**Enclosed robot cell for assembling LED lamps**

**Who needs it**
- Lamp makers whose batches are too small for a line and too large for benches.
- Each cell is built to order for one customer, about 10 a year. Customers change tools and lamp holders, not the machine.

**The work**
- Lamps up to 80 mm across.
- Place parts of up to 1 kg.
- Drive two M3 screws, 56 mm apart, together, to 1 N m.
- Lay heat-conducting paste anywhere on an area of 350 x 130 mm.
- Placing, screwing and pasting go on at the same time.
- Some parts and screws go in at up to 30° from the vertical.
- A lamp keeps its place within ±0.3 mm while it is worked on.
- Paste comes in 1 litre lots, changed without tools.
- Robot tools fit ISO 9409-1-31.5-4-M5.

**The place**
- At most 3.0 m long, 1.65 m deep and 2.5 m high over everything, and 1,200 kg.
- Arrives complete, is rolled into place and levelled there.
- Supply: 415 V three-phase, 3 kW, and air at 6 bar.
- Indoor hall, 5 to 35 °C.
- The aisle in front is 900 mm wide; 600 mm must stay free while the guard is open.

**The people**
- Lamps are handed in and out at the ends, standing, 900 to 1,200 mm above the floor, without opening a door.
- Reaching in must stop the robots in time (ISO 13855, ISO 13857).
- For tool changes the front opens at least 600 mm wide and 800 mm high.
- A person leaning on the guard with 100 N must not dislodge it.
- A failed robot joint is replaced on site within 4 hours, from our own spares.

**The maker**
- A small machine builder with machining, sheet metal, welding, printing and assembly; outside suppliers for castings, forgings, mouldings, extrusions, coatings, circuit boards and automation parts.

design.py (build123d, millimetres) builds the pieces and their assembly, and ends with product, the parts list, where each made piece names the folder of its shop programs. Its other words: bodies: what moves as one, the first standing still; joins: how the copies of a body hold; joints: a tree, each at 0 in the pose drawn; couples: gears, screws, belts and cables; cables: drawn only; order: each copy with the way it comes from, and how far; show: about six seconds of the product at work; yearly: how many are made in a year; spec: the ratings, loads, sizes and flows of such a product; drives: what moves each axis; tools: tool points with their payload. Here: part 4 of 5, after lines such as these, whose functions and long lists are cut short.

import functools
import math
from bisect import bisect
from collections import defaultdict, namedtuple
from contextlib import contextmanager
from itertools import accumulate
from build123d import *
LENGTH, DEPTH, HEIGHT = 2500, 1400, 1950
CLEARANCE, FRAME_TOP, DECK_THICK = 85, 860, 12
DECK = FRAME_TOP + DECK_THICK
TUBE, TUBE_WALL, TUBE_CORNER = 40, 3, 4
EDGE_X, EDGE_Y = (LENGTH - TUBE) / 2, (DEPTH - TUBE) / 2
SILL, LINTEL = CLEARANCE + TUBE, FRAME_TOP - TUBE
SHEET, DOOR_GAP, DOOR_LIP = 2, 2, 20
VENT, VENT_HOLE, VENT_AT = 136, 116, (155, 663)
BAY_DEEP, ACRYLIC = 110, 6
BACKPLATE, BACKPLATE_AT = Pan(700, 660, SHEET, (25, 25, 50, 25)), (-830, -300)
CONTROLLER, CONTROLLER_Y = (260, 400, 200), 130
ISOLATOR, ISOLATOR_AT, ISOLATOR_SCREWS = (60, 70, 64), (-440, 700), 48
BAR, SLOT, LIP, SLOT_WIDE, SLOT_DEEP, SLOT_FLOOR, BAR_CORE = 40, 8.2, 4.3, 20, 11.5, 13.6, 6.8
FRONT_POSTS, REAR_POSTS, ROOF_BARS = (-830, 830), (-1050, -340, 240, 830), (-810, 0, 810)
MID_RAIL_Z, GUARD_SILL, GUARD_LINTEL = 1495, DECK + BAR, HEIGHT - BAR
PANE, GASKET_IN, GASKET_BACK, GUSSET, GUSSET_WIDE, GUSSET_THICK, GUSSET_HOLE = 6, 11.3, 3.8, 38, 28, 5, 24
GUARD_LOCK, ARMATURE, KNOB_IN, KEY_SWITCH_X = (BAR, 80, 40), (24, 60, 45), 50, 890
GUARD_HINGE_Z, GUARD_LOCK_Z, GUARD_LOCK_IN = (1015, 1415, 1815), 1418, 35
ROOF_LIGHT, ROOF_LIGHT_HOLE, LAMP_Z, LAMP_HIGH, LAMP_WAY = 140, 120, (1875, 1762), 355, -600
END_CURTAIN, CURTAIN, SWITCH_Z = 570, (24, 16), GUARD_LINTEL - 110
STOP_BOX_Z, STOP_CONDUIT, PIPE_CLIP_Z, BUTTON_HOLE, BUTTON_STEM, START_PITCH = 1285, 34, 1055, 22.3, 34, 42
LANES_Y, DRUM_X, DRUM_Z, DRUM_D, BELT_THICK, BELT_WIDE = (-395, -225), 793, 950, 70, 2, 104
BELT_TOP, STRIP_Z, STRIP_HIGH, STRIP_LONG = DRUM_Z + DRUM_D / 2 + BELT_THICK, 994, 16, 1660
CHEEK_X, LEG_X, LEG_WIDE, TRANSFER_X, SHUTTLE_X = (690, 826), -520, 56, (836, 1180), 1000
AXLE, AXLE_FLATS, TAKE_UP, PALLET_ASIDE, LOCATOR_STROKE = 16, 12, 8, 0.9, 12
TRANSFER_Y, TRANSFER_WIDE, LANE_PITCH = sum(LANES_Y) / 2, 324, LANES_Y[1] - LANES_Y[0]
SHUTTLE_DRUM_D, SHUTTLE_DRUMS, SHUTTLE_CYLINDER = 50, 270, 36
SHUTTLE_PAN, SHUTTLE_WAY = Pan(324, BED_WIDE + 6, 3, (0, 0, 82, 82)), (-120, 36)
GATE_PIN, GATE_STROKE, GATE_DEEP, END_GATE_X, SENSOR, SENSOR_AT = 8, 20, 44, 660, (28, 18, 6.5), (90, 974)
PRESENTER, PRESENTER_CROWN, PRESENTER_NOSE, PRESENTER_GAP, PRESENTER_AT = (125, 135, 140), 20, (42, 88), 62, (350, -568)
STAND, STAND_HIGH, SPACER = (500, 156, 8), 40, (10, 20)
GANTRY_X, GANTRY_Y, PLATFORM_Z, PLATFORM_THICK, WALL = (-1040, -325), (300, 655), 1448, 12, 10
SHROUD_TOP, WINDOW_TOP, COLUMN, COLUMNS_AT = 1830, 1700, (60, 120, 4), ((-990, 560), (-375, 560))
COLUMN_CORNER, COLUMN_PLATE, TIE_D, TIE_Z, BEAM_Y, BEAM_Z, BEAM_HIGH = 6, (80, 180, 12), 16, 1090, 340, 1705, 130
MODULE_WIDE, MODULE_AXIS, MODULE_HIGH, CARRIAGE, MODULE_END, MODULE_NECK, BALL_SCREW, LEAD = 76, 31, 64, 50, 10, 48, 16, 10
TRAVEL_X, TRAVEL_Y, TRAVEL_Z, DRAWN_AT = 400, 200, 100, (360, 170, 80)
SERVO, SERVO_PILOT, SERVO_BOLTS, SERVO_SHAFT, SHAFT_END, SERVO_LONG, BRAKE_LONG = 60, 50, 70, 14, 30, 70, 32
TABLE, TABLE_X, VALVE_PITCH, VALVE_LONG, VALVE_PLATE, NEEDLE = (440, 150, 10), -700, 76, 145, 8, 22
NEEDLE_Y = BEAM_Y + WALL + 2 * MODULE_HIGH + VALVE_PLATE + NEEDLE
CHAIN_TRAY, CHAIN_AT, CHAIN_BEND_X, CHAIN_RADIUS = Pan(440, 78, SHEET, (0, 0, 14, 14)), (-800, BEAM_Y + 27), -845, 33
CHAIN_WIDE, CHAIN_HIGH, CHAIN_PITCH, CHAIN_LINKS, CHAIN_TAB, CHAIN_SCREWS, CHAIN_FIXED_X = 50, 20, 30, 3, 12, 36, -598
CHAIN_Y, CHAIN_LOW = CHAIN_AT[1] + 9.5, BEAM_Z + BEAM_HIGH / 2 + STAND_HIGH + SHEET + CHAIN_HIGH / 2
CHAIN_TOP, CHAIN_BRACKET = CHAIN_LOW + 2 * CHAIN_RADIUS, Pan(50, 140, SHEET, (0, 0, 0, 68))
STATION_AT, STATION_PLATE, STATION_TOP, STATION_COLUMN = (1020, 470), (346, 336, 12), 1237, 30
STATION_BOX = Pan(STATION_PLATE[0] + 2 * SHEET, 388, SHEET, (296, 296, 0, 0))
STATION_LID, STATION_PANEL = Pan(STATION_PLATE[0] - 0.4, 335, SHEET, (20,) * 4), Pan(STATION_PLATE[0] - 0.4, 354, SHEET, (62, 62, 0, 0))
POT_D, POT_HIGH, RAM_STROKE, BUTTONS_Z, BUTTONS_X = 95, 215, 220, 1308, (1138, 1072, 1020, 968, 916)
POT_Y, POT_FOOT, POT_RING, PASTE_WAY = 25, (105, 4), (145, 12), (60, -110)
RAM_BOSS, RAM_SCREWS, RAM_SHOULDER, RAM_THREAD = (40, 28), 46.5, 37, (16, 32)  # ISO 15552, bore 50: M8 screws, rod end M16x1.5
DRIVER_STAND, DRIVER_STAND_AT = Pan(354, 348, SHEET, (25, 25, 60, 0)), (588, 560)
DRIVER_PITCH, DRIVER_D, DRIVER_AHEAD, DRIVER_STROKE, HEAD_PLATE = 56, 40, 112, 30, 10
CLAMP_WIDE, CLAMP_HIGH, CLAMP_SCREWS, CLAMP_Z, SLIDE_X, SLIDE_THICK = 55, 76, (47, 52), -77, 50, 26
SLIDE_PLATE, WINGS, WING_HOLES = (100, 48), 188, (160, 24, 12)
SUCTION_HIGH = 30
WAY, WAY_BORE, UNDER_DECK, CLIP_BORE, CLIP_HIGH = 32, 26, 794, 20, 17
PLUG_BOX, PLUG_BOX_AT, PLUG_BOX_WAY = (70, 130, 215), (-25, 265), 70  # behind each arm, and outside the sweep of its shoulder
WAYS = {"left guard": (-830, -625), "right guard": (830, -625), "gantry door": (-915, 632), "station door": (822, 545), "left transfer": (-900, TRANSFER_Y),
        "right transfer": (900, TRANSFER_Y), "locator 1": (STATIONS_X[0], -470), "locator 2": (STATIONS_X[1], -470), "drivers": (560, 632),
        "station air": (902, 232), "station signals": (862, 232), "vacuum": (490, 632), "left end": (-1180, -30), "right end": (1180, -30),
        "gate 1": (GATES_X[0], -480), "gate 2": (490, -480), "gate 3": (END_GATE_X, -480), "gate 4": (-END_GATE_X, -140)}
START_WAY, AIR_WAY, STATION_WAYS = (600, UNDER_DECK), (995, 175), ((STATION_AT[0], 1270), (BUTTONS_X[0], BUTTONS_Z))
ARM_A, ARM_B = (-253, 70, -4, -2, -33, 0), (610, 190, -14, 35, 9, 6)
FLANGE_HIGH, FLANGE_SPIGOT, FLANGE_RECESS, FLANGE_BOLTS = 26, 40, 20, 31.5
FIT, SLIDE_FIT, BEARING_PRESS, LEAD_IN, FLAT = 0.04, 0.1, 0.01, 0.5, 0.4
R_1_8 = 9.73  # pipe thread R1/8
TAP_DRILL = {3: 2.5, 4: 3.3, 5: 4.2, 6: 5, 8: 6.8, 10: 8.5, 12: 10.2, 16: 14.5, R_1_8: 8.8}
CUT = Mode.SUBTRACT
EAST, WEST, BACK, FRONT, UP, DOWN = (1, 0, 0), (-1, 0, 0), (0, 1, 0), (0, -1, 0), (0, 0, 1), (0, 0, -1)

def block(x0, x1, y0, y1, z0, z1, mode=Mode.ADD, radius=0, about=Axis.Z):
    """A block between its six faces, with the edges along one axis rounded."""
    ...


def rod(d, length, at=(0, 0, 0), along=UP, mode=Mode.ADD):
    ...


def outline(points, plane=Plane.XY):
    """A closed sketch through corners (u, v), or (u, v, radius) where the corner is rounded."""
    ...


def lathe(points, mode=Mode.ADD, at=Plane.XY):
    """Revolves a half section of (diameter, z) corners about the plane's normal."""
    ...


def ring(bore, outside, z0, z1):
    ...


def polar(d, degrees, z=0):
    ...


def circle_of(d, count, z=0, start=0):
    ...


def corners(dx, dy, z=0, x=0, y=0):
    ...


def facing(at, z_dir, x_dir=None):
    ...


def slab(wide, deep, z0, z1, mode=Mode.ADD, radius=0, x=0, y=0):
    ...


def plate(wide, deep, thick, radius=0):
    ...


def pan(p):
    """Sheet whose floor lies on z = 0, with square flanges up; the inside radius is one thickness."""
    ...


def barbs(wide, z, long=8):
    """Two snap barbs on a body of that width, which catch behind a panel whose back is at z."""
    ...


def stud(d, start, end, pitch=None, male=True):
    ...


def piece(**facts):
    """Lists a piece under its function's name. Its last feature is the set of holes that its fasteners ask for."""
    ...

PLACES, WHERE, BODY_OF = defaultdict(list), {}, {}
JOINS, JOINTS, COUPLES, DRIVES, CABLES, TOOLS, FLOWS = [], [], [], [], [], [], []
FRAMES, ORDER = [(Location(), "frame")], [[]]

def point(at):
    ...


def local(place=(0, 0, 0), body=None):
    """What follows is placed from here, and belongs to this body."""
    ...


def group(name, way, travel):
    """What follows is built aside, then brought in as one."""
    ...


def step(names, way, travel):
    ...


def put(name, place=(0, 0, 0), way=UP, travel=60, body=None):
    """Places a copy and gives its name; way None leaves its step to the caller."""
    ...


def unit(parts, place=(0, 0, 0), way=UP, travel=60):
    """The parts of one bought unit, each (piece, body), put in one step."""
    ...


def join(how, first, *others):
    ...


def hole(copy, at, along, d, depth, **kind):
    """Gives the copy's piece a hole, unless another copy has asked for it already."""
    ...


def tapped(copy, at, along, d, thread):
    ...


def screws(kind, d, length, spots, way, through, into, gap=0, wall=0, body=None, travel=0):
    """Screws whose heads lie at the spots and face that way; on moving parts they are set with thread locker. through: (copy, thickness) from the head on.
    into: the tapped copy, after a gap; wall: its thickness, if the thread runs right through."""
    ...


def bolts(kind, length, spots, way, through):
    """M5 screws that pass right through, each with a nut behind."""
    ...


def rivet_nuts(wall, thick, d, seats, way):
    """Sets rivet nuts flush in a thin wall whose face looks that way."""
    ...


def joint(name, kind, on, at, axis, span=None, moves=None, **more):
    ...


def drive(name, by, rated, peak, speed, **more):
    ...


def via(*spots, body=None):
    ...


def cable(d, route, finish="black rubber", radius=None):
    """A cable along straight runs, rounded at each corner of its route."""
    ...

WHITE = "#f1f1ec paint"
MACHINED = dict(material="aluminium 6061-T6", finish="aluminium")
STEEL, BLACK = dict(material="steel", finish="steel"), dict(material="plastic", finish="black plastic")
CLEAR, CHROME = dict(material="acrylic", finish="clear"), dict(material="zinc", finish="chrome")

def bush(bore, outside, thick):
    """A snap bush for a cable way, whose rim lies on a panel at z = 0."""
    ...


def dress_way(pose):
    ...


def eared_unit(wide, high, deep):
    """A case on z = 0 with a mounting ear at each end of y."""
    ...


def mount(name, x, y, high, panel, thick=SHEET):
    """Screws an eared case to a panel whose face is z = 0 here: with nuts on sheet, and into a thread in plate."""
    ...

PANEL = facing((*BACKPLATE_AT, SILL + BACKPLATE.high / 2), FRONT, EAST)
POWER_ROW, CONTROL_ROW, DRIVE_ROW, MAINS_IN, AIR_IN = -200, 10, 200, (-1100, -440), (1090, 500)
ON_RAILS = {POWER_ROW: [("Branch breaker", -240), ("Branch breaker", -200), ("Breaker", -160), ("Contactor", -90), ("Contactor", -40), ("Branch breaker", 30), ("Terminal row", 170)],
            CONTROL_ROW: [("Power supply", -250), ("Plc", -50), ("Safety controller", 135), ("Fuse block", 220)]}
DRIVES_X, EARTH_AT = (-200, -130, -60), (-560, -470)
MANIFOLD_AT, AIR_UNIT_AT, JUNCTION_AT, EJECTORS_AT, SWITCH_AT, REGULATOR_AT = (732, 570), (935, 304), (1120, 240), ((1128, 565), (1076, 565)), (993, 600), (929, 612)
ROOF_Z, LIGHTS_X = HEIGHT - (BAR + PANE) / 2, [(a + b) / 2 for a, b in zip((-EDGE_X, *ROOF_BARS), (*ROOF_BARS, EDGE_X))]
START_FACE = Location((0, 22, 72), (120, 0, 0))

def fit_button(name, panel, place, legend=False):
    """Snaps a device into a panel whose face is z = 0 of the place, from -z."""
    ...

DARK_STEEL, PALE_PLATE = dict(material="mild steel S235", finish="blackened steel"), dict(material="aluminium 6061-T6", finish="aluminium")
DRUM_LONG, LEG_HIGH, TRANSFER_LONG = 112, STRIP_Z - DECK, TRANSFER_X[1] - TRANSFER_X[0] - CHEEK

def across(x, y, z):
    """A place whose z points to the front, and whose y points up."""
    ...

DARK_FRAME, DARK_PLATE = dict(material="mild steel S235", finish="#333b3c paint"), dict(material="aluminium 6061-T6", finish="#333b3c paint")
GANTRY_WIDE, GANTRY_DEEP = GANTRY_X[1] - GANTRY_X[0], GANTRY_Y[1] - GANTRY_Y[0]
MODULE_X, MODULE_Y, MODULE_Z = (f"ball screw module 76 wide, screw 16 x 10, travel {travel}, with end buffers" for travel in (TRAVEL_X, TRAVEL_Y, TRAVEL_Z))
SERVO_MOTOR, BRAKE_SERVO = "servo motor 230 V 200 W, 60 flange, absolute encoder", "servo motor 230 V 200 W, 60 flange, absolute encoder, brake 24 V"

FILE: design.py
@piece(**DARK_PLATE)
def make_gantry_platform():
    return plate(GANTRY_WIDE - 2 * WALL, GANTRY_DEEP, PLATFORM_THICK)


@piece(**DARK_PLATE)
def make_left_gantry_wall():
    return plate(GANTRY_DEEP, SHROUD_TOP - PLATFORM_Z, WALL)


@piece(**DARK_PLATE)
def make_right_gantry_wall():
    return plate(GANTRY_DEEP, SHROUD_TOP - PLATFORM_Z, WALL)


@piece(**PALE_PLATE)
def make_gantry_beam():
    return plate(GANTRY_WIDE - 2 * WALL, BEAM_HIGH, WALL)


@piece(material="acrylic", finish="#262c2d plastic")
def make_shroud_window():
    return plate(GANTRY_WIDE, WINDOW_TOP - PLATFORM_Z, 3)


@piece(material="stainless steel 304", finish="#7f908d paint")
def make_shroud_fascia():
    return plate(GANTRY_WIDE, SHROUD_TOP - WINDOW_TOP, 3)


@piece(material="aluminium 6061-T6", finish="#c8c2a2 paint")
def make_gantry_table():
    return plate(*TABLE, 5)


@piece(**PALE_PLATE)
def make_valve_plate():
    return plate(VALVE_PITCH + 50, 110, VALVE_PLATE, 5)


@piece(material="galvanised steel DX51D", finish="zinc steel")
def make_chain_tray():
    return pan(CHAIN_TRAY)


@piece(material="galvanised steel DX51D", finish="zinc steel")
def make_chain_bracket():
    return pan(CHAIN_BRACKET)


@piece(bought="energy chain 50 x 20, bend radius 33: end links with their bracket", **BLACK)
def make_chain_end():
    """Its bracket lies on z = 0 with the screws on the y axis, and its links run toward -x."""
    half, middle = CHAIN_WIDE / 2, CHAIN_HIGH / 2
    with BuildPart() as part:
        block(-CHAIN_TAB - CHAIN_HIGH, 8, -half, half, 0, SHEET)
        for k in range(CHAIN_LINKS):
            x = -CHAIN_TAB - (k + 0.5) * CHAIN_PITCH
            for side in (-1, 1):
                with BuildSketch(Plane.XZ.offset(side * (half - 2 - k % 2))):
                    with Locations((x, middle)):
                        SlotOverall(CHAIN_PITCH + 8, CHAIN_HIGH)
                extrude(amount=2, both=True)
            for z in (0, CHAIN_HIGH - SHEET):
                slab(14, CHAIN_WIDE - 4, z, z + SHEET, x=x)
    return part.part


def module_long(travel):
    return travel + CARRIAGE + 2 * MODULE_END


def module_base(travel):
    """A U-rail with a bearing block at each end, and the motor's neck before x = 0."""
    long, half, start = module_long(travel), MODULE_WIDE / 2, (-MODULE_NECK, 0, MODULE_AXIS)
    with BuildPart() as part:
        block(0, long, -half, half, 0, 44)
        block(MODULE_END, long - MODULE_END, 8 - half, half - 8, 8, 44, CUT)
        block(-MODULE_NECK, 0, -MODULE_AXIS, MODULE_AXIS, 0, 2 * MODULE_AXIS)
        rod(SERVO_PILOT, 4, start, EAST, CUT)
        rod(36, MODULE_NECK, start, EAST, CUT)
        block(10 - MODULE_NECK, -4, -12, 12, MODULE_AXIS, 2 * MODULE_AXIS, CUT)
        rod(10.05, long + MODULE_NECK - 2, start, EAST, CUT)
    return part.part

def ball_screw(travel):
    long = module_long(travel)
    with BuildPart() as part:
        lathe([(0, -17), (10, -17), (10, MODULE_END + 0.05), (BALL_SCREW, MODULE_END + 0.05), (BALL_SCREW, long - MODULE_END - 0.05), (10, long - MODULE_END - 0.05), (10, long - 3), (0, long - 3)],
              at=Plane((0, 0, MODULE_AXIS), BACK, EAST))
    return part.part


def carriage():
    with BuildPart() as part:
        slab(CARRIAGE, MODULE_WIDE - 16.1, 8.05, 45)
        slab(CARRIAGE, MODULE_WIDE, 44.5, MODULE_HIGH)
        rod(BALL_SCREW + 0.1, CARRIAGE, (-CARRIAGE / 2, 0, MODULE_AXIS), EAST, CUT)
    return part.part


@piece(bought=MODULE_X, grams=3300, material="steel", finish="aluminium")
def make_x_module():
    return module_base(TRAVEL_X)


@piece(bought=MODULE_X, **STEEL)
def make_x_screw():
    return ball_screw(TRAVEL_X)


@piece(bought=MODULE_X, grams=750, **STEEL)
def make_x_carriage():
    return carriage()


@piece(bought=MODULE_Y, grams=2100, material="steel", finish="aluminium")
def make_y_module():
    return module_base(TRAVEL_Y)


@piece(bought=MODULE_Y, **STEEL)
def make_y_screw():
    return ball_screw(TRAVEL_Y)


@piece(bought=MODULE_Y, grams=750, **STEEL)
def make_y_carriage():
    return carriage()


@piece(bought=MODULE_Z, grams=1500, material="steel", finish="aluminium")
def make_z_module():
    return module_base(TRAVEL_Z)


@piece(bought=MODULE_Z, **STEEL)
def make_z_screw():
    return ball_screw(TRAVEL_Z)


@piece(bought=MODULE_Z, grams=750, **STEEL)
def make_z_carriage():
    return carriage()


def servo(long):
    """Its flange lies on z = 0, with the pilot toward +z and the plugs toward +x."""
    with BuildPart() as part:
        slab(SERVO, SERVO, -7, 0, radius=3)
        slab(SERVO, SERVO, -long, -7)
        for at in circle_of(SERVO_BOLTS + 8, 4, -long, 45):
            slab(15, 15, -long, -7, CUT, x=at.X, y=at.Y)
        rod(SERVO_PILOT - FIT, 3)
        block(SERVO / 2, SERVO / 2 + 12, -10, 10, 6 - long, 30 - long)
        rod(SERVO_SHAFT + 0.1, 53, (0, 0, -50), mode=CUT)
    return part.part


@piece(bought=SERVO_MOTOR, grams=850, material="steel", finish="black paint")
def make_servo():
    return servo(SERVO_LONG)


@piece(bought=SERVO_MOTOR, **STEEL)
def make_servo_shaft():
    return ring(0, SERVO_SHAFT, -49.9, SHAFT_END)


@piece(bought=BRAKE_SERVO, grams=1250, material="steel", finish="black paint")
def make_brake_servo():
    return servo(SERVO_LONG + BRAKE_LONG)


@piece(bought=BRAKE_SERVO, **STEEL)
def make_brake_servo_shaft():
    return ring(0, SERVO_SHAFT, -49.9, SHAFT_END)


@piece(bought="clamp coupling 30 x 35, bores 10 and 14", grams=45, material="aluminium", finish="#b3262a paint")
def make_coupling():
    with BuildPart() as part:
        end = MODULE_NECK - 2
        lathe([(SERVO_SHAFT, end - 35), (30, end - 35), (30, end), (10, end), (10, SHAFT_END + 0.5), (SERVO_SHAFT, SHAFT_END + 0.5)])
    return part.part


@piece(bought="paste dispensing valve 24 V 6 W, 60 bar, with slanted needle", grams=420, material="aluminium", finish="aluminium")
def make_dispensing_valve():
    """Its back lies on z = 0; the barrel stands along y, and the needle slants down from it."""
    with BuildPart() as part:
        slab(32, 70, 0, 36)
        rod(26, VALVE_LONG - 35, (0, 35, NEEDLE), BACK)
        lathe([(0, -6), (15, -6), (15, 26), (8, 30), (8, 42), (1.5, 54), (0, 54)], at=Plane(origin=(0, -33, NEEDLE), z_dir=(0.35, -1, 0)))
    return part.part


@piece(bought="paste pressure regulator 60 bar, spring-loaded, with two outlets", grams=450, material="steel", finish="#c9c2a8 paint")
def make_paste_regulator():
    return eared_unit(70, 100, 40)


@piece(bought="spring bonnet and setting knob of the paste regulator", grams=90, threads=stud(12, (0, 0, 0), (0, 0, -10)), **BLACK)
def make_regulator_knob():
    with BuildPart() as part:
        lathe([(0, -10), (12, -10), (12, 0), (30, 0), (30, 18), (42, 22), (42, 75, 4), (0, 75)])
    return part.part


def linear_axis(letter, travel, drawn, support, thick, spots, braked=False):
    """Screws a module to the support whose face is z = 0 here, and couples its servo. Gives the carriage and its x."""
    name, fixed, spin = f"gantry {letter}", FRAMES[-1][1], f"gantry {letter} screw"
    x, motor_face = MODULE_END + CARRIAGE / 2 + drawn, facing((-MODULE_NECK, 0, MODULE_AXIS), EAST, FRONT if braked else BACK)
    with group(name, UP, 80):
        base, screw = put(f"{letter} module", way=None), put(f"{letter} screw", way=None, body=spin)
        slider = put(f"{letter} carriage", (x, 0, 0), None, body=name)
        step([base, screw, slider], UP, 60)
        with local(motor_face):
            coupling = put("Coupling", way=DOWN, travel=40, body=spin)
            case, shaft = unit([("Brake servo" if braked else "Servo", fixed), ("Brake servo shaft" if braked else "Servo shaft", spin)], way=DOWN, travel=25)
            screws("Cap", 4, 16, circle_of(SERVO_BOLTS, 4, -7, 45), DOWN, [(case, 7)], base)
    screws("Sunk", 5, 16, [(at, y, 8) for at in spots for y in (-19, 19)], UP, [(base, 8)], support, wall=thick)
    join("clamp", coupling, screw, shaft)
    joint(name, "slide", fixed, (x, 0, MODULE_AXIS), EAST, (-drawn, travel - drawn))
    joint(spin, "hinge", fixed, (0, 0, MODULE_AXIS), EAST)
    COUPLES.append({"follows": spin, "drive": name, "ratio": -360 / LEAD, "between": [screw, slider], "unit": True})
    drive(name, (case, shaft), 350, 1000, 250 if braked else 500, **({"brake": True} if braked else {}))
    return slider, x


def gantry(deck):
    """Lays paste on the parts that are set on its table through the gantry door."""
    (x0, x1), (y0, y1), top = GANTRY_X, GANTRY_Y, PLATFORM_Z + PLATFORM_THICK
    middle, feet, heads, pitch = (x0 + x1) / 2, [], [], (COLUMN_PLATE[0] - 28, COLUMN_PLATE[1] - 26)
    with group("gantry columns", UP, 40):
        tie = put("Column tie", facing((COLUMNS_AT[0][0] + COLUMN[0] / 2, COLUMNS_AT[0][1], TIE_Z), EAST))
        for (x, y), way in zip(COLUMNS_AT, (WEST, EAST)):
            column = put("Gantry column", (x, y, DECK + COLUMN_PLATE[2]), way)
            feet.append(put("Column foot", (x, y, DECK), DOWN))
            heads.append(put("Column head", (x, y, PLATFORM_Z - COLUMN_PLATE[2])))
            join("weld", column, feet[-1], heads[-1], tie)
    for (x, y), foot, head in zip(COLUMNS_AT, feet, heads):
        for copy, z in ((deck, FRAME_TOP), (foot, DECK), (head, PLATFORM_Z - COLUMN_PLATE[2])):
            hole(copy, (x, y, z), UP, WAY, COLUMN_PLATE[2])
        screws("Cap", 8, 25, corners(*pitch, DECK + COLUMN_PLATE[2], x, y), UP, [(foot, COLUMN_PLATE[2])], deck, wall=DECK_THICK)
    platform = put("Gantry platform", (middle, (y0 + y1) / 2, PLATFORM_Z))
    for (x, y), head in zip(COLUMNS_AT, heads):
        hole(platform, (x, y, top), DOWN, WAY, PLATFORM_THICK)
        screws("Sunk", 8, 25, corners(*pitch, top, x, y), UP, [(platform, PLATFORM_THICK)], head, wall=COLUMN_PLATE[2])
    start = y0 + 2 + SERVO_LONG + MODULE_NECK
    with local(facing((TABLE_X, start, top), UP, BACK)):
        slider, x = linear_axis("Y", TRAVEL_Y, DRAWN_AT[1], platform, PLATFORM_THICK, (30, 150))
        with local((x, 0, MODULE_HIGH), "gantry Y"):
            # At mid travel the table's middle is under the needles.
            table = put("Gantry table", Location((NEEDLE_Y - start - module_long(TRAVEL_Y) / 2, 0, 0), (0, 0, 90)))
            screws("Sunk", 5, 20, corners(34, 56, TABLE[2]), UP, [(table, TABLE[2])], slider)
    walls = {}
    for s, x, name in ((-1, x0, "Left gantry wall"), (1, x1, "Right gantry wall")):
        walls[s] = put(name, facing((x - s * WALL, (y0 + y1) / 2, (PLATFORM_Z + SHROUD_TOP) / 2), (s, 0, 0), BACK), (s, 0, 0))
        screws("Sunk", 5, 20, [(x, y, PLATFORM_Z + PLATFORM_THICK / 2 + 1) for y in (y0 + 40, y0 + 140, y1 - 100)], (s, 0, 0), [(walls[s], WALL)], platform)
    beam = put("Gantry beam", facing((middle, BEAM_Y, BEAM_Z), BACK, WEST), travel=200)
    for s, x in ((-1, x0), (1, x1)):
        screws("Sunk", 5, 20, [(x, BEAM_Y + WALL / 2, BEAM_Z + dz) for dz in (-45, 45)], (s, 0, 0), [(walls[s], WALL)], beam)
    with local(facing((x0 + WALL + 18 + SERVO_LONG + MODULE_NECK, BEAM_Y + WALL, BEAM_Z), BACK, EAST)):
        slider, x = linear_axis("X", TRAVEL_X, DRAWN_AT[0], beam, WALL, (30, 340))
        with local(facing((x, -45, MODULE_HIGH), UP, BACK), "gantry X"):
            slider, x = linear_axis("Z", TRAVEL_Z, DRAWN_AT[2], slider, 0, (17, 73), True)
            neck = point((-28, 0, 0))
            with local(facing((x, 0, MODULE_HIGH), UP, BACK), "gantry Z"):
                with group("valves", UP, 30):
                    holder = put("Valve plate", (0, 12, 0))
                    for dx in (-VALVE_PITCH / 2, VALVE_PITCH / 2):
                        valve = put("Dispensing valve", (dx, 4, VALVE_PLATE))
                        screws("Sunk", 5, 16, [(dx, 4 + dy, 0) for dy in (-22, 22)], DOWN, [(holder, VALVE_PLATE)], valve)
                screws("Sunk", 5, 16, corners(30, 34, VALVE_PLATE), UP, [(holder, VALVE_PLATE)], slider)
                TOOLS.append({"on": valve, "at": point((VALVE_PITCH / 2 + 18, -80, VALVE_PLATE + NEEDLE)), "payload_kg": 1})
    with local((CHAIN_AT[0], BEAM_Y + WALL / 2, BEAM_Z + BEAM_HIGH / 2)):
        for dx in (-180, 180):
            put("Stand spacer", (dx, 0, 0))
        tray = put("Chain tray", (0, CHAIN_AT[1] - BEAM_Y - WALL / 2, STAND_HIGH))
        screws("Cap", 5, 50, [(dx, 0, STAND_HIGH + SHEET) for dx in (-180, 180)], UP, [(tray, SHEET)], beam, gap=STAND_HIGH)
    sides, low, high = [CHAIN_Y + s * CHAIN_SCREWS / 2 for s in (-1, 1)], CHAIN_LOW - CHAIN_HIGH / 2, CHAIN_TOP + CHAIN_HIGH / 2
    fixed_end = put("Chain end", (CHAIN_FIXED_X, CHAIN_Y, low), travel=20)
    bolts("Button", 12, [(CHAIN_FIXED_X, y, low + SHEET) for y in sides], UP, [(fixed_end, SHEET), (tray, SHEET)])
    with local(body="gantry X"):
        x, y, z = neck
        with group("chain bracket", UP, 20):
            bracket = put("Chain bracket", across(x, y, high + SHEET - CHAIN_BRACKET.high / 2))
            moving_end = put("Chain end", facing((x - 16, CHAIN_Y, high), DOWN, EAST), DOWN, 20)
            bolts("Button", 12, [(x - 16, side, high + SHEET) for side in sides], UP, [(bracket, SHEET), (moving_end, SHEET)])
        screws("Button", 5, 12, [(x + dx, y - SHEET, z) for dx in (-16, 16)], FRONT, [(bracket, SHEET)], "Z module-1")
    put("Stand spacer", across(middle, BEAM_Y, WINDOW_TOP - 20), FRONT)
    window = put("Shroud window", across(middle, y0, (PLATFORM_Z + WINDOW_TOP) / 2), FRONT)
    fascia = put("Shroud fascia", across(middle, y0, (WINDOW_TOP + SHROUD_TOP) / 2), FRONT)
    screws("Button", 4, 12, [(x0 + dx, y0 - 3, PLATFORM_Z + PLATFORM_THICK / 2 + 1) for dx in (135, 275, 415)], FRONT, [(window, 3)], platform)
    screws("Cap", 5, 50, [(middle, y0 - 3, WINDOW_TOP - 20)], FRONT, [(window, 3)], beam, gap=STAND_HIGH, wall=WALL)
    for s, x in ((-1, x0 + WALL / 2), (1, x1 - WALL / 2)):
        screws("Button", 4, 12, [(x, y0 - 3, WINDOW_TOP - 20)], FRONT, [(window, 3)], walls[s])
        screws("Button", 4, 12, [(x, y0 - 3, z) for z in (WINDOW_TOP + 20, SHROUD_TOP - 20)], FRONT, [(fascia, 3)], walls[s])
    with local(facing((x1, 0, 0), EAST, BACK)):
        regulator, under = mount("Paste regulator", y1 - 60, BEAM_Z - 10, 100, walls[1], WALL), (y1 - 60, BEAM_Z - 60, 23)
        put("Regulator knob", facing(under, FRONT), FRONT, 12)
        tapped(regulator, under, BACK, 12, 14)
        for dz in (-30, 17):
            hole(walls[1], (y1 - 60, BEAM_Z + dz, 0), DOWN, 24, WALL)


# ---------------------------------------------------------------- paste station
STAINLESS = dict(material="stainless steel 304", finish="stainless steel")
RAM = "air cylinder ISO 15552, 50 x 220, with end sensors and 5/3 valve 24 V"
STATION_POST = STATION_TOP - DECK - 2 * STATION_PLATE[2]


@piece(**PALE_PLATE)
def make_station_base():
    return plate(*STATION_PLATE, 4)


@piece(**PALE_PLATE)
def make_station_top():
    return plate(*STATION_PLATE, 4)


@piece(**MACHINED)
def make_station_column():
    return ring(0, STATION_COLUMN, 0, STATION_POST)


@piece(**MACHINED)
def make_pot_ring():
    """Laps over the pot's foot, and holds it down while the follower is drawn out."""
    (foot, low), (outside, high) = POT_FOOT, POT_RING
    with BuildPart() as part:
        lathe([(foot + 0.6, 0), (outside, 0), (outside, high), (POT_D + 0.6, high), (POT_D + 0.6, low + SLIDE_FIT), (foot + 0.6, low + SLIDE_FIT)])
    return part.part


@piece(bought="knurled thumb screw DIN 464 M6x20", threads=stud(6, (0, 0, 0), (0, 0, -20)), **STEEL)
def make_thumb_screw_m6x20():
    with BuildPart() as part:
        lathe([(0, -20), (4.8, -20), (6, -19.4), (6, 0), (12, 0), (12, 10, 2), (24, 10), (24, 15, 1), (0, 15)])
    return part.part


@piece(**STAINLESS)
def make_station_box():
    return pan(STATION_BOX)


@piece(**STAINLESS)
def make_station_lid():
    return pan(STATION_LID)


@piece(**STAINLESS)
def make_station_panel():
    return pan(STATION_PANEL)


@piece(bought="paste pot 1.2 l with a foot flange", grams=300, **BLACK)
def make_paste_pot():
    with BuildPart() as part:
        lathe([(0, 0), (POT_FOOT[0], 0), POT_FOOT, (POT_D, POT_FOOT[1]), (POT_D, POT_HIGH), (POT_D - 8, POT_HIGH), (POT_D - 8, 4), (0, 4)])
    return part.part


@piece(bought=RAM, grams=2300, material="aluminium", finish="aluminium")
def make_ram_cylinder():
    with BuildPart() as part:
        slab(66, 66, 0, RAM_STROKE + 106, radius=6)
        rod(*RAM_BOSS, along=DOWN)
        rod(20.1, RAM_STROKE + 50 + RAM_BOSS[1], (0, 0, -RAM_BOSS[1]), mode=CUT)
    return part.part


@piece(bought=RAM, threads=stud(RAM_THREAD[0], (0, 0, -RAM_SHOULDER), (0, 0, -RAM_SHOULDER - RAM_THREAD[1])), **STEEL)
def make_ram_rod():
    with BuildPart() as part:
        thread, tip = RAM_THREAD[0], -RAM_SHOULDER - RAM_THREAD[1]
        lathe([(0, tip), (thread, tip), (thread, -RAM_SHOULDER), (20, -RAM_SHOULDER), (20, RAM_STROKE + 50), (0, RAM_STROKE + 50)])
    return part.part


@piece(bought="follower plate 87 with wiper, bleed valve and air-driven paste pump, 60 bar", grams=520, material="stainless steel", finish="stainless steel")
def make_follower():
    with BuildPart() as part:
        lathe([(0, 0), (46, 0), (46, -57), (POT_D - 8.1, -67), (POT_D - 8.1, -81), (POT_D - 12, -85), (0, -85)])
        lathe([(0, -67), (7, -67), (7, -48), (14, -48), (14, -42), (0, -42)], at=Plane((0, 33, 0)))
    return part.part


@piece(bought="panel pressure gauge 50, 10 bar", grams=80, **CHROME)
def make_panel_gauge():
    with BuildPart() as part:
        lathe([(0, -12), (44, -12), (46, -14), (52, -14), (52, 0), (22, 0), (22, 24), (0, 24)])
        barbs(22, SHEET + 0.05, 4)
    return part.part


def paste_station(deck):
    wide, deep, thick = STATION_PLATE
    top, feet = STATION_TOP - DECK, corners(wide - 50, deep - 50)
    with local((*STATION_AT, DECK)):
        with group("paste station", UP, 40):
            base = put("Station base")
            columns = [put("Station column", at + Vector(0, 0, thick)) for at in feet]
            head = put("Station top", (0, 0, top - thick))
            for at, column in zip(feet, columns):
                screws("Sunk", 8, 25, [at], DOWN, [(base, thick)], column)
                screws("Sunk", 8, 25, [at + Vector(0, 0, top)], UP, [(head, thick)], column)
            hole(base, (*PASTE_WAY, thick), DOWN, WAY, thick)
            join("snap", put("Deck bush", facing((*PASTE_WAY, thick), DOWN, EAST), travel=20), base)
            with local((0, POT_Y, 0)):
                hole(head, (0, 0, top), DOWN, RAM_BOSS[0] + 0.5, thick)
                hole(head, (52, 0, top), DOWN, 20, thick)
                cylinder, ram = unit([("Ram cylinder", "frame"), ("Ram rod", "paste ram")], (0, 0, top), travel=90)
                for at in corners(RAM_SCREWS, RAM_SCREWS, top - thick):
                    screws("Cap", 8, 25, [at], DOWN, [(head, thick)], cylinder)
                follower = put("Follower", (0, 0, top - RAM_SHOULDER), DOWN, 35, "paste ram")
                tapped(follower, (0, 0, top - RAM_SHOULDER), DOWN, RAM_THREAD[0], RAM_THREAD[1] + 3)
                with group("pot", BACK, 200):
                    put("Paste pot", (0, 0, thick))
                    seat = put("Pot ring", (0, 0, thick), travel=POT_HIGH)
                screws("Thumb", 6, 20, circle_of(POT_RING[0] - 19, 2, thick + POT_RING[1]), UP, [(seat, POT_RING[1])], base, wall=thick)
                joint("paste ram", "slide", "frame", (0, 0, top), DOWN, (0, RAM_STROKE))
                drive("paste ram", (cylinder, ram), 900, 1150, 50)
            high = top - thick + STATION_BOX.high
            with group("station box", UP, 350):
                box = put("Station box", facing((0, -deep / 2 - SHEET, high - STATION_BOX.high / 2), BACK, WEST))
                join("weld", put("Station lid", facing((0, 0, high), DOWN, EAST)), box)
                for x, z in STATION_WAYS:
                    fit_button("Cable bush", box, facing((x - STATION_AT[0], -deep / 2 - SHEET, z - DECK), BACK))
            with group("station panel", BACK, 60):
                panel = put("Station panel", across(0, deep / 2, top + STATION_PANEL.high / 2))
                for name, x in zip(("Stop button", "Green button", "Red button", "Yellow button", "Black button"), BUTTONS_X):
                    fit_button(name, panel, across(x - STATION_AT[0], deep / 2, BUTTONS_Z - DECK), name == "Stop button")
                fit_button("Panel gauge", panel, across(BUTTONS_X[-1] - STATION_AT[0], deep / 2, BUTTONS_Z + 74 - DECK))
                for s in (-1, 1):
                    rivet_nuts(panel, SHEET, 4, [(s * STATION_PANEL.wide / 2, deep / 2 - 52, top + z) for z in (60, 300)], (s, 0, 0))
            for s in (-1, 1):
                x = s * (wide / 2 + SHEET)
                screws("Button", 4, 12, [(x, y, top - thick / 2 + 1) for y in (-100, 100)], (s, 0, 0), [(box, SHEET)], head)
                screws("Button", 4, 12, [(x, deep / 2 - 52, top + z) for z in (60, 300)], (s, 0, 0), [(box, SHEET)], None)
        hole(deck, (*PASTE_WAY, 0), DOWN, WAY + 8, DECK_THICK)
        for x in (25 - wide / 2, wide / 2 - 25):
            screws("Cap", 8, 25, [(x, 0, thick)], UP, [(base, thick)], deck, wall=DECK_THICK, travel=200)


# ---------------------------------------------------------------- screwdriver controllers
@piece(material="steel DC01", finish="#1c2021 paint")
def make_driver_stand():
    return pan(DRIVER_STAND)


@piece(bought="screwdriver controller 230 V to 32 V 150 W, with torque display", grams=900, **BLACK)
def make_driver_controller():
    with BuildPart() as part:
        add(eared_unit(72, 160, 62))
        slab(52, 28, 60, 62, CUT, y=52)
        rod(18, 10, (0, -40, 62))
    return part.part


@piece(bought="vacuum pick-up unit 24 V with valve and screw-presence switch", grams=420, material="plastic", finish="#1b4f52 plastic")
def make_pickup_unit():
    with BuildPart() as part:
        add(eared_unit(62, 96, 48))
        slab(44, 30, 46, 48, CUT, y=18)
        rod(18, 66, (20, 48, 30), BACK)
    return part.part


def driver_stand(deck):
    x, y = DRIVER_STAND_AT
    stand = put("Driver stand", across(x, y, DECK + DRIVER_STAND.high / 2))
    screws("Cap", 6, 12, [(x + dx, y - 44, DECK + SHEET) for dx in (-120, 120)], UP, [(stand, SHEET)], deck, wall=DECK_THICK)
    with local(facing((x, y, DECK), BACK, WEST)):
        for dx in (-135, -48):
            mount("Driver controller", dx, 205, 160, stand)
        for dx in (48, 131):
            mount("Pickup unit", dx, 212, 96, stand)


# ---------------------------------------------------------------- arm tools; z points up, from the flange's face
DRIVER, DRIVER_SLIDE = "screwdriving spindle with brushless gear motor 32 V 130 W, 0.2 to 1.2 N m, 1000 rpm, and vacuum sleeve", "guided air cylinder 12 x 30 with table"
DRIVER_TOP, DRIVER_NOSE, DRIVER_TIP = 36, (-137, -179), -257
BIT, SLEEVE, SLEEVE_BORE, SLEEVE_PAST, VACUUM_PORT_Z, PORT_TURN = 4, 8, 6.2, 2, -154, 50
SADDLE_X = SLIDE_X + SLIDE_THICK


@piece(**MACHINED)
def make_suction_head():
    with BuildPart() as part:
        lathe([(0, 4), (FLANGE_RECESS - FIT - 2 * LEAD_IN, 4), (FLANGE_RECESS - FIT, 4 - LEAD_IN), (FLANGE_RECESS - FIT, 0), (56, 0), (56, -8), (22, -8), (22, -SUCTION_HIGH), (0, -SUCTION_HIGH)])
    return part.part


@piece(bought="bellows suction cup 32, silicone, on a hollow M8 stud", material="silicone", finish="#b81f45 rubber", threads=stud(8, (0, 0, 0), (0, 0, 8)))
def make_suction_cup():
    with BuildPart() as part:
        lathe([(4, 8), (8, 8), (8, 0), (18, 0), (18, -14), (28, -20), (18, -26), (34, -40), (31, -40), (14, -27), (4, -27)])
    return part.part


@piece(bought="push-in fitting R1/8 for hose 10, with sealant on its taper thread", grams=16, material="brass", finish="black plastic", threads=stud(R_1_8, (0, 0, 0), (0, 0, -6)))
def make_air_fitting():
    with BuildPart() as part:
        lathe([(6, -6), (R_1_8, -6), (R_1_8, 1.5), (15, 1.5), (15, 20), (17, 20), (17, 23), (10, 23), (10, 9), (6, 9)])
    return part.part


@piece(bought="ISO2338 5x12")
def make_tool_dowel():
    return ring(0, 5, 0, 12)


@piece(**MACHINED)
def make_head_plate():
    with BuildPart() as part:
        extrude(outline([(-28, -28, 20), (SLIDE_X, -46, 3), (SLIDE_X, 46, 3), (-28, 28, 20)]), HEAD_PLATE, dir=DOWN)
        rod(FLANGE_RECESS - FIT, 4)
    return part.part


@piece(**PALE_PLATE)
def make_slide_plate():
    """Its origin is at the height of the clamps."""
    (wide, low), (apart, pitch, d) = SLIDE_PLATE, WING_HOLES
    with BuildPart() as part:
        block(-wide / 2, wide / 2, -low, -HEAD_PLATE - CLAMP_Z, 0, HEAD_PLATE, radius=4)
        slab(WINGS, CLAMP_HIGH, 0, HEAD_PLATE, radius=4)
        slab(26, 84, 0, HEAD_PLATE, CUT, 8, y=8)
        with BuildSketch():
            with GridLocations(apart, pitch, 2, 3):
                Circle(d / 2)
        extrude(amount=HEAD_PLATE, mode=CUT)
    return part.part


@piece(bought=DRIVER_SLIDE, grams=150, material="aluminium", finish="#4a4d50 paint")
def make_driver_slide():
    with BuildPart() as part:
        block(0, SLIDE_THICK - 10, -22, 22, -46, 46)
        block(SLIDE_THICK - 10, SLIDE_THICK - 6, -8, 8, -46, 46)
    return part.part


@piece(bought=DRIVER_SLIDE, grams=85, material="stainless steel", finish="stainless steel")
def make_slide_table():
    with BuildPart() as part:
        block(SLIDE_THICK - 9.9, SLIDE_THICK, -24, 24, -40, 40)
        block(0, SLIDE_THICK - 5.95, -8.05, 8.05, -40, 40, CUT)
    return part.part


def clamp_half(x0, x1):
    """One half of a split clamp round the driver, whose axis is z."""
    with BuildPart() as part:
        block(x0, x1, -CLAMP_WIDE / 2, CLAMP_WIDE / 2, -CLAMP_HIGH / 2, CLAMP_HIGH / 2, radius=1)
        rod(DRIVER_D, CLAMP_HIGH, (0, 0, -CLAMP_HIGH / 2), mode=CUT)
    return part.part


@piece(**MACHINED)
def make_driver_saddle():
    return clamp_half(SADDLE_X - DRIVER_AHEAD, -0.5)


@piece(**MACHINED)
def make_driver_clamp():
    return clamp_half(0.5, DRIVER_D / 2 + 5)


@piece(bought=DRIVER, grams=430, material="plastic", finish="#d9530f plastic")
def make_screwdriver():
    with BuildPart() as part:
        lathe([(0, DRIVER_TOP), (44, DRIVER_TOP, 8), (48, DRIVER_TOP - 24), (48, CLAMP_Z + CLAMP_HIGH / 2 + 5), (DRIVER_D, CLAMP_Z + CLAMP_HIGH / 2 + 1), (DRIVER_D, DRIVER_NOSE[0]),
               (10.1, DRIVER_NOSE[0]), (10.1, CLAMP_Z), (0, CLAMP_Z)])
    return part.part


@piece(bought=DRIVER, grams=60, **BLACK)
def make_driver_nose():
    """Its chamber joins the vacuum port to the sleeve."""
    top, end = DRIVER_NOSE
    with BuildPart() as part:
        lathe([(10.1, top), (33, top), (33, end + 8), (20, end), (SLEEVE, end), (SLEEVE, end + 10), (18, end + 10), (18, top - 8), (10.1, top - 8)])
        rod(4, 20, (0, 0, VACUUM_PORT_Z), WEST, CUT)
    return part.part


@piece(bought=DRIVER, material="stainless steel", finish="stainless steel")
def make_vacuum_sleeve():
    """Air drawn up round the bit holds an M3 head in its mouth."""
    mouth, top = DRIVER_TIP - SLEEVE_PAST, DRIVER_NOSE[1] + 10
    with BuildPart() as part:
        lathe([(SLEEVE_BORE + 2 * LEAD_IN, mouth), (SLEEVE, mouth), (SLEEVE, top), (14, top), (14, top + 2), (SLEEVE_BORE, top + 2), (SLEEVE_BORE, mouth + LEAD_IN)])
    return part.part


@piece(bought=DRIVER, **STEEL)
def make_driver_spindle():
    with BuildPart() as part:
        lathe([(0, CLAMP_Z - 0.1), (10, CLAMP_Z - 0.1), (10, VACUUM_PORT_Z), (BIT, VACUUM_PORT_Z - 3), (BIT, DRIVER_TIP + 4), (0.8, DRIVER_TIP), (0, DRIVER_TIP)])
        for turn in circle_of(5, 4, DRIVER_TIP, 45):
            slab(2.6, 2.6, DRIVER_TIP, DRIVER_TIP + 5, CUT, x=turn.X, y=turn.Y)
    return part.part


@piece(bought="steel plug box 130 x 70 x 215, open below", grams=950, material="steel", finish=WHITE)
def make_plug_box():
    with BuildPart() as part:
        add(eared_unit(*PLUG_BOX))
        slab(PLUG_BOX[0] - 2 * SHEET, PLUG_BOX[1] - 2 * SHEET, 0, PLUG_BOX[2] - SHEET, CUT)
    return part.part


@piece(bought="snap bush for a hole of 32 in sheet of 2", **BLACK)
def make_box_bush():
    return bush(WAY_BORE, WAY - 0.3, SHEET)


def plug_box(pose, deck):
    """Covers the plugs at which a tool's leads and hoses part from the cell's."""
    with local(Location((*dress_way(pose), DECK), (0, 0, 90))):
        box, way = mount("Plug box", 0, 0, PLUG_BOX[1], deck, DECK_THICK), (0, PLUG_BOX[1] / 2, PLUG_BOX_WAY)
        hole(box, way, FRONT, WAY, SHEET)
        join("snap", put("Box bush", facing(way, FRONT), BACK, 12), box)


def on_flange(a, name, thick):
    """Dowels and screws a tool's first plate to the flange."""
    pin = polar(FLANGE_BOLTS, 0)
    join("press", put("Tool dowel", pin - Vector(0, 0, 6), DOWN, 10), a.flange)
    copy = put(name, way=DOWN, travel=10)
    hole(a.flange, pin, UP, 5, 7, ream=True)
    hole(copy, pin, DOWN, 5.1, thick)
    screws("Cap", 5, thick + 8, circle_of(FLANGE_BOLTS, 4, -thick, 45), DOWN, [(copy, thick)], a.flange, travel=SUCTION_HIGH + 12)
    return copy


def suction_tool(a):
    with local(a.face, f"{a.letter} J6"):
        head, port = on_flange(a, "Suction head", 8), (0, -10.7, 13 - SUCTION_HIGH)
        cup = put("Suction cup", (0, 0, -SUCTION_HIGH), DOWN, 12)
        hole(head, (0, 0, -SUCTION_HIGH), UP, TAP_DRILL[8], 20.5, tap=8, thread=9.5)
        put("Air fitting", facing((0, -11, port[2]), FRONT), FRONT, 8)
        hole(head, (0, -11, port[2]), BACK, TAP_DRILL[R_1_8], 9, tap=R_1_8, thread=7.5)
        FLOWS.append({"of": "air", "bar": 0.8, "in": point((0, 0, -SUCTION_HIGH - 36)), "out": point((0, -26, port[2])), "bore": 3.5})
        # The arm bears 5 kg with its tool. The cup pulls 48 N at 0.6 bar of vacuum, and is for parts up to 1.5 kg.
        TOOLS.append({"on": cup, "at": point((0, 0, -SUCTION_HIGH - 40)), "payload_kg": 4})


def driver_tool(a):
    wrist = f"{a.letter} J6"
    with local(a.face, wrist):
        head, face = on_flange(a, "Head plate", HEAD_PLATE), SLIDE_X
        with group("slides", DOWN, 20):
            back = put("Slide plate", facing((face - HEAD_PLATE, 0, CLAMP_Z), EAST, BACK))
            tables = {}
            for k, y in enumerate((-DRIVER_PITCH / 2, DRIVER_PITCH / 2)):
                name = f"driver slide {k + 1}"
                slide, tables[y] = unit([("Driver slide", wrist), ("Slide table", name)], (face, y, CLAMP_Z), EAST, 20)
                screws("Button", 5, 20, [(face - HEAD_PLATE, y, CLAMP_Z + dz) for dz in (-30, 16)], WEST, [(back, HEAD_PLATE)], slide)
                joint(name, "slide", wrist, (face + SLIDE_THICK - 8, y, CLAMP_Z), DOWN, (0, DRIVER_STROKE))
                drive(name, (slide, tables[y]), 55, 65, 200)
        screws("Cap", 5, 20, [(face - HEAD_PLATE / 2, y, 0) for y in (-36, 36)], UP, [(head, HEAD_PLATE)], back)
        for k, (y, table) in enumerate(tables.items()):
            spindle_name = f"driver {k + 1}"
            with local((DRIVER_AHEAD, y, 0), f"driver slide {k + 1}"):
                saddle = put("Driver saddle", (0, 0, CLAMP_Z), EAST, 20)
                sunk = DRIVER_D / 2 + 0.05
                screws("Sunk", 4, 20, [(-sunk, 0, CLAMP_Z + dz) for dz in (-20, 20)], EAST, [(saddle, DRIVER_AHEAD - SADDLE_X - sunk)], table)
                parts = [("Screwdriver", None), ("Driver nose", None), ("Vacuum sleeve", None), ("Driver spindle", spindle_name)]
                driver, *_, spindle = unit(parts, Rot(0, 0, -math.copysign(PORT_TURN, y)), EAST, 30)
                clamp = put("Driver clamp", (0, 0, CLAMP_Z), EAST, 30)
                screws("Cap", 3, 35, [(DRIVER_D / 2 + 5, at.X, at.Y) for at in corners(*CLAMP_SCREWS, y=CLAMP_Z)], EAST, [(clamp, DRIVER_D / 2 + 4.5)], saddle, gap=1)
                join("clamp", driver, saddle, clamp)
                joint(spindle_name, "hinge", f"driver slide {k + 1}", (0, 0, DRIVER_NOSE[0]), DOWN)
                drive(spindle_name, (driver, spindle), 1.2, 1.5, 6000)
        TOOLS.append({"on": head, "at": point((DRIVER_AHEAD, 0, DRIVER_TIP)), "payload_kg": 1.5})


# ---------------------------------------------------------------- cables and hoses; where the cabinet hides them
GREY_CABLE, AIR_TUBE, YELLOW_CABLE, EARTH_WIRE = "grey rubber", "#2f6fb5 plastic", "#e6c619 plastic", "#7fae2a plastic"
# Terminals on the backplate: x of the first, their pitch, y, height, and how far forward their cables rise.
TERMINALS = {"power": (92, 14, POWER_ROW, 48, 190), "plc": (-172, 9, CONTROL_ROW + 38, 52, 170), "safety": (96, 5, CONTROL_ROW + 38, 75, 150),
             "drive": (DRIVES_X[0], DRIVES_X[1] - DRIVES_X[0], DRIVE_ROW - 50, 135, 200)}
TAKEN = defaultdict(int)


def source(kind):
    """A route from the next free terminal of that kind up to the level at which cables cross under the deck."""
    first, pitch, y, z, forward = TERMINALS[kind]
    x = first + pitch * TAKEN[kind]
    TAKEN[kind] += 1
    with local(PANEL):
        return via((x, y, z + SHEET), (x, y, forward), (x, UNDER_DECK - SILL - BACKPLATE.high / 2, forward))


def air_source(frame, at=None):
    """A route from the next valve's port, or from another at (x, z), through the back of the air bay."""
    k = TAKEN["air"]
    x, z = at or (MANIFOLD_AT[0] - 18 + 36 * (k % 2), MANIFOLD_AT[1] - 130 + 30 * (k // 2))
    TAKEN["air"] += not at
    back = DEPTH / 2 - BAY_DEEP
    behind = back - (70 if at else 80 - 8 * (k // 2))
    hole(frame.liner, (x, back, z), BACK, 18, SHEET)
    return via((x, back + SHEET, z), (x, behind, z), (x, behind, UNDER_DECK))


def rise(at, z, dx=0, dy=0):
    """Up through a way in the deck, off its middle by dx and dy."""
    x, y = WAYS.get(at, at)
    return via((x + dx, y + dy, UNDER_DECK), (x + dx, y + dy, z))

def wire_backplate():
    row = [x for _, x in ON_RAILS[POWER_ROW]]
    (supply, plc, safety, fuses), terminals = (x for _, x in ON_RAILS[CONTROL_ROW]), row[-1]
    low, high, poles = POWER_ROW - 34, POWER_ROW + 34, (-14, 0, 14)
    switch_x, (y, z) = ISOLATOR[2] / 2 - LENGTH / 2, ISOLATOR_AT
    cable(12, via((*MAINS_IN, SILL - 12), (*MAINS_IN, SILL + 90), (switch_x, y, SILL + 220), (switch_x, y, z - ISOLATOR[1] / 2)))
    from_switch = via((SHEET + ISOLATOR[2] - LENGTH / 2, y, z), (BACKPLATE_AT[0] + row[0], y, z))
    with local(PANEL * Pos(0, 0, SHEET)):
        cable(10, from_switch + via((row[0], high, BACKPLATE_AT[1] - SHEET - y), (row[0], high, 47)))
        to_breakers = [((row[k] + 12, high, 47), (row[k + 1], high, 47)) for k in (0, 1)]
        low_volts = [((row[0], low, 47), (supply, CONTROL_ROW - 50, 75)), ((supply, CONTROL_ROW + 50, 75), (fuses, CONTROL_ROW + 38, 75)),
                     ((fuses - 14, CONTROL_ROW - 38, 75), (plc - 120, CONTROL_ROW - 38, 52)), ((fuses, CONTROL_ROW - 38, 75), (safety + 30, CONTROL_ROW - 38, 75))]
        switched = [*zip(((row[1], low, 47), (row[2], low, 47), (fuses + 14, CONTROL_ROW - 38, 75)), ((row[3] + dx, low, 62) for dx in poles)),
                    *(((row[3] + dx, high, 62), (row[4] + dx, high, 62)) for dx in poles), *(((row[4] + dx, low, 62), (terminals - 50 + dx, POWER_ROW - 22, 31)) for dx in poles)]
        coils = [((safety - 36 + 10 * k, CONTROL_ROW - 38, 75), (row[3 + k], POWER_ROW + 10, 95)) for k in (0, 1)]
        servos = [((terminals - 80, POWER_ROW - 22, 31), (row[5], low, 47))]
        for k, x in enumerate(DRIVES_X):  # supply, field bus and safe torque off
            servos += [((row[5] + 10 * (k - 1), high, 47), (x, DRIVE_ROW + 50, 135)), ((plc + 90 + 12 * k, CONTROL_ROW - 38, 52), (x + 12, DRIVE_ROW, 135)),
                       ((safety + 10 * (k - 1), CONTROL_ROW - 38, 75), (x + 12, DRIVE_ROW + 25, 135))]
        for a, b in to_breakers + low_volts + switched + coils + servos:
            out = max(a[2], b[2], 115) + 20
            cable(4, via(a, (*a[:2], out), (*b[:2], out), b), GREY_CABLE)
        out = BACKPLATE_AT[1] - SHEET - y + 20
        to_earth = via((row[0] - 40, low - 40, out), (terminals + 70, low - 40, out), (terminals + 70, POWER_ROW - 22, out), (terminals + 70, POWER_ROW - 22, 31))
    cable(4, via((SHEET + ISOLATOR[2] - LENGTH / 2, y - 20, z), (BACKPLATE_AT[0] + row[0] - 40, y - 20, z)) + to_earth, EARTH_WIRE)
    for k, reach in ((1, 2), (2, 2), (3, 3)):
        with local(WHERE[f"Earth lug-{k}"]):
            to_lug = via((45, 0, 55), (45, 0, 2.6), (18, 0, 2.6))
        cable(4, source("power")[:reach] + to_lug, EARTH_WIRE)
    for pose in (ARM_A, ARM_B):
        for kind, d, dx in (("power", 9, -90), ("plc", 6, -65), ("safety", 4, -45)):
            x, y = pose[0] + dx, CONTROLLER_Y - 110
            cable(d, source(kind) + via((x, y, UNDER_DECK), (x, y, SILL + CONTROLLER[2])), GREY_CABLE)
    x, y = -(TUBE + DOOR_GAP) / 2 - VENT_AT[0] + VENT_HOLE / 2, DEPTH / 2 - 32
    cable(4, source("plc") + via((-70, 500, UNDER_DECK), (-70, 500, VENT_AT[1] - 90)) + via((-70, y, VENT_AT[1]), (x, y, VENT_AT[1]), body="rear door 2"), GREY_CABLE)


def wire_guard():
    inside, low = BAR / 2 + 6 - EDGE_Y, DECK + 24
    for s, way in ((-1, "left guard"), (1, "right guard")):
        post, corner, lamp = s * FRONT_POSTS[1], s * (EDGE_X - 50), LAMP_Z[s > 0]
        up_the_post = via(*((post - 6 * s, inside + 6, z) for z in (GUARD_SILL + 110, GUARD_LOCK_Z - GUARD_LOCK[1] / 2)))
        cable(4, source("safety") + rise(way, GUARD_SILL + 50, -6 * s) + up_the_post, YELLOW_CABLE)
        key, stem = s * KEY_SWITCH_X, BUTTON_STEM - EDGE_Y - PANE / 2
        cable(4, via((key, stem, GUARD_LOCK_Z), (key, stem + 20, GUARD_LOCK_Z), (post + s * BAR / 2, stem + 20, GUARD_LOCK_Z)), GREY_CABLE)
        cable(4, source("safety") + rise(way, low + 10, 2 * s, 7) + via((s * (EDGE_X - 90), inside + 8, low + 10), (s * (EDGE_X - 36), inside + 8, low + 10)), YELLOW_CABLE)
        end = way.replace("guard", "end")
        cable(4, source("safety") + rise(end, low + 20) + via((WAYS[end][0], 0, low + 30), (s * (EDGE_X - 36), 0, low + 40)), YELLOW_CABLE)
        outside = s * (LENGTH / 2 + 22)
        cable(4, source("plc") + rise(way, low, 6 * s) + via((corner, inside, low), (corner, inside, lamp - 100), (corner, LAMP_WAY, lamp), (outside, LAMP_WAY, lamp), (outside, 10 - EDGE_Y, lamp)), GREY_CABLE)
        y, z, box = s * START_WAY[0], START_WAY[1], f"Start box-{(s + 3) // 2}"
        with local(WHERE[box] * START_FACE):
            hole(box, (START_PITCH / 2, 6, 57), DOWN, 9, 5)
            into_box = via((START_PITCH / 2, 6, 70), (START_PITCH / 2, 6, BUTTON_STEM))
            cable(4, via(*((a * START_PITCH / 2, -6, BUTTON_STEM + back) for a, back in ((1, 0), (1, 14), (-1, 14), (-1, 0)))), GREY_CABLE)
        under = into_box[0][1]
        cable(8, source("safety") + via((120 - LENGTH / 2, y, z), (under.X, y, z), (under.X, under.Y, z)) + into_box)
    edge, under, trim = ROOF_LIGHT / 2 - 2, GUARD_LINTEL - 8, ROOF_Z - 2.5
    x = -FRONT_POSTS[1] - BAR / 2 - 3
    cable(4, source("plc") + rise("left guard", low, 0, -6) + via((x, inside + 14, low + 40), (x, inside, low + 100), (x, inside, under - 40), (x - 40, inside + 40, trim), (LIGHTS_X[0], inside + 40, trim), (LIGHTS_X[0], -edge, trim)), "white plastic")
    for a, b, bar_x in zip(LIGHTS_X, LIGHTS_X[1:], ROOF_BARS):
        cable(4, via((a + edge, 0, trim), (bar_x - 60, 0, trim), (bar_x - 30, 0, under), (bar_x + 30, 0, under), (bar_x + 60, 0, trim), (b - edge, 0, trim)), "white plastic")
    for way, post_x, round_by in (("gantry door", REAR_POSTS[0], []), ("station door", REAR_POSTS[3], [(822, 645, 915), (860, 648, 945)])):
        x = post_x + BAR / 2 + 10
        cable(4, source("safety") + rise(way, GUARD_SILL + 10) + via(*round_by, (x, EDGE_Y, GUARD_SILL + 70), (x, EDGE_Y, SWITCH_Z - 20)), YELLOW_CABLE)
    z, x = FRAME_TOP - TUBE / 2, LENGTH / 2 + STOP_CONDUIT
    hole("Stop box-1", (x, 0, STOP_BOX_Z - 34), UP, 12, 4)
    cable(11, source("safety") + via((EDGE_X - 200, 0, UNDER_DECK), (EDGE_X - 100, 0, z), (x, 0, z), (x, 0, STOP_BOX_Z - 11)))


def wire_conveyor(frame):
    low, gap = DECK + 20, DRUM_LONG / 2 + 2
    for s, way, lane in ((1, "right transfer", LANES_Y[0]), (-1, "left transfer", LANES_Y[1])):
        y = lane + s * gap
        cable(3.5, source("power") + rise(way, low, -7 * s) + via((s * DRUM_X, y, low), (s * DRUM_X, y, DRUM_Z - AXLE / 2)))
        for d, start, finish, (dx, dy), end, z in ((4, air_source(frame), AIR_TUBE, (7, 4), 1, low - 5), (4, air_source(frame), AIR_TUBE, (7, -4), -1, low - 5),
                                                   (3, source("plc"), GREY_CABLE, (0, -8), -1, low + 5)):
            block_y = TRANSFER_Y + 120 * end
            cable(d, start + rise(way, z, s * dx, dy) + via((s * 915, block_y, z), (s * (SHUTTLE_X - 28), block_y, z)), finish)
        with local((s * SHUTTLE_X, LANES_Y[0], DECK + SHUTTLE_CYLINDER), way):
            z = BELT_TOP - BELT_THICK - (SHUTTLE_DRUM_D + AXLE) / 2 - DECK - SHUTTLE_CYLINDER
            carried = via(*((s * x, s * y, up) for x, y, up in ((*SHUTTLE_WAY, -16), (*SHUTTLE_WAY, 16), (100, gap, 9), (SHUTTLE_DRUMS / 2, gap, 9), (SHUTTLE_DRUMS / 2, gap, z))))
            (x0, y0), z = SHUTTLE_WAY, SENSOR_AT[1] - SENSOR[1] / 2 - DECK - SHUTTLE_CYLINDER
            to_sensor = via(*((s * x, s * y, up) for x, y, up in ((x0 + 4, y0, -16), (x0 + 4, y0, 16), (50, gap - 1, 13), (SENSOR_AT[0], gap - 1, 13), (SENSOR_AT[0], gap - 1, z))))
        for d, kind, dx, end in ((3.5, "power", 0, carried), (3, "plc", -4 * s, to_sensor)):
            slack = via((s * 905 + dx, TRANSFER_Y + 70 + abs(dx), low), (s * 940 - dx, TRANSFER_Y + 70 + abs(dx), low), (s * 940 - dx, TRANSFER_Y - 110, low))
            cable(d, source(kind) + rise(way, low, dx, 7) + slack + end)
    cylinders = [(f"locator {k}", f"Locator-{k}") for k in (1, 2)] + [(f"gate {k}", f"Stop gate-{k % 4 + 1}") for k in (1, 2, 3, 4)]
    for way, cylinder in cylinders:
        x, y, z = (WHERE[cylinder] * Location((0, -64, 15))).position
        for d, start, dy, finish in ((4, air_source(frame), -4, AIR_TUBE), (3, source("plc"), 5, "black rubber")):
            aside = via((x, y + dy, z - 26), (x, y + dy, z))
            cable(d, start + (rise(way, low - 4, 0, dy) + aside if "gate" in way else rise(way, z, 0, dy)), finish)
    for s in (-1, 1):
        back, z = PRESENTER_AT[0] + s * (PRESENTER_GAP / 2 + PRESENTER_NOSE[0] + PRESENTER[0]), DECK + STAND_HIGH + STAND[2] + 30
        x, y = back + s * 30, WAYS["locator 2"][1]
        cable(4, source("plc") + rise("locator 2", low, 8 * s) + via((x, y, low), (x, y, z), (x, PRESENTER_AT[1] + 20, z), (back, PRESENTER_AT[1] + 20, z)))
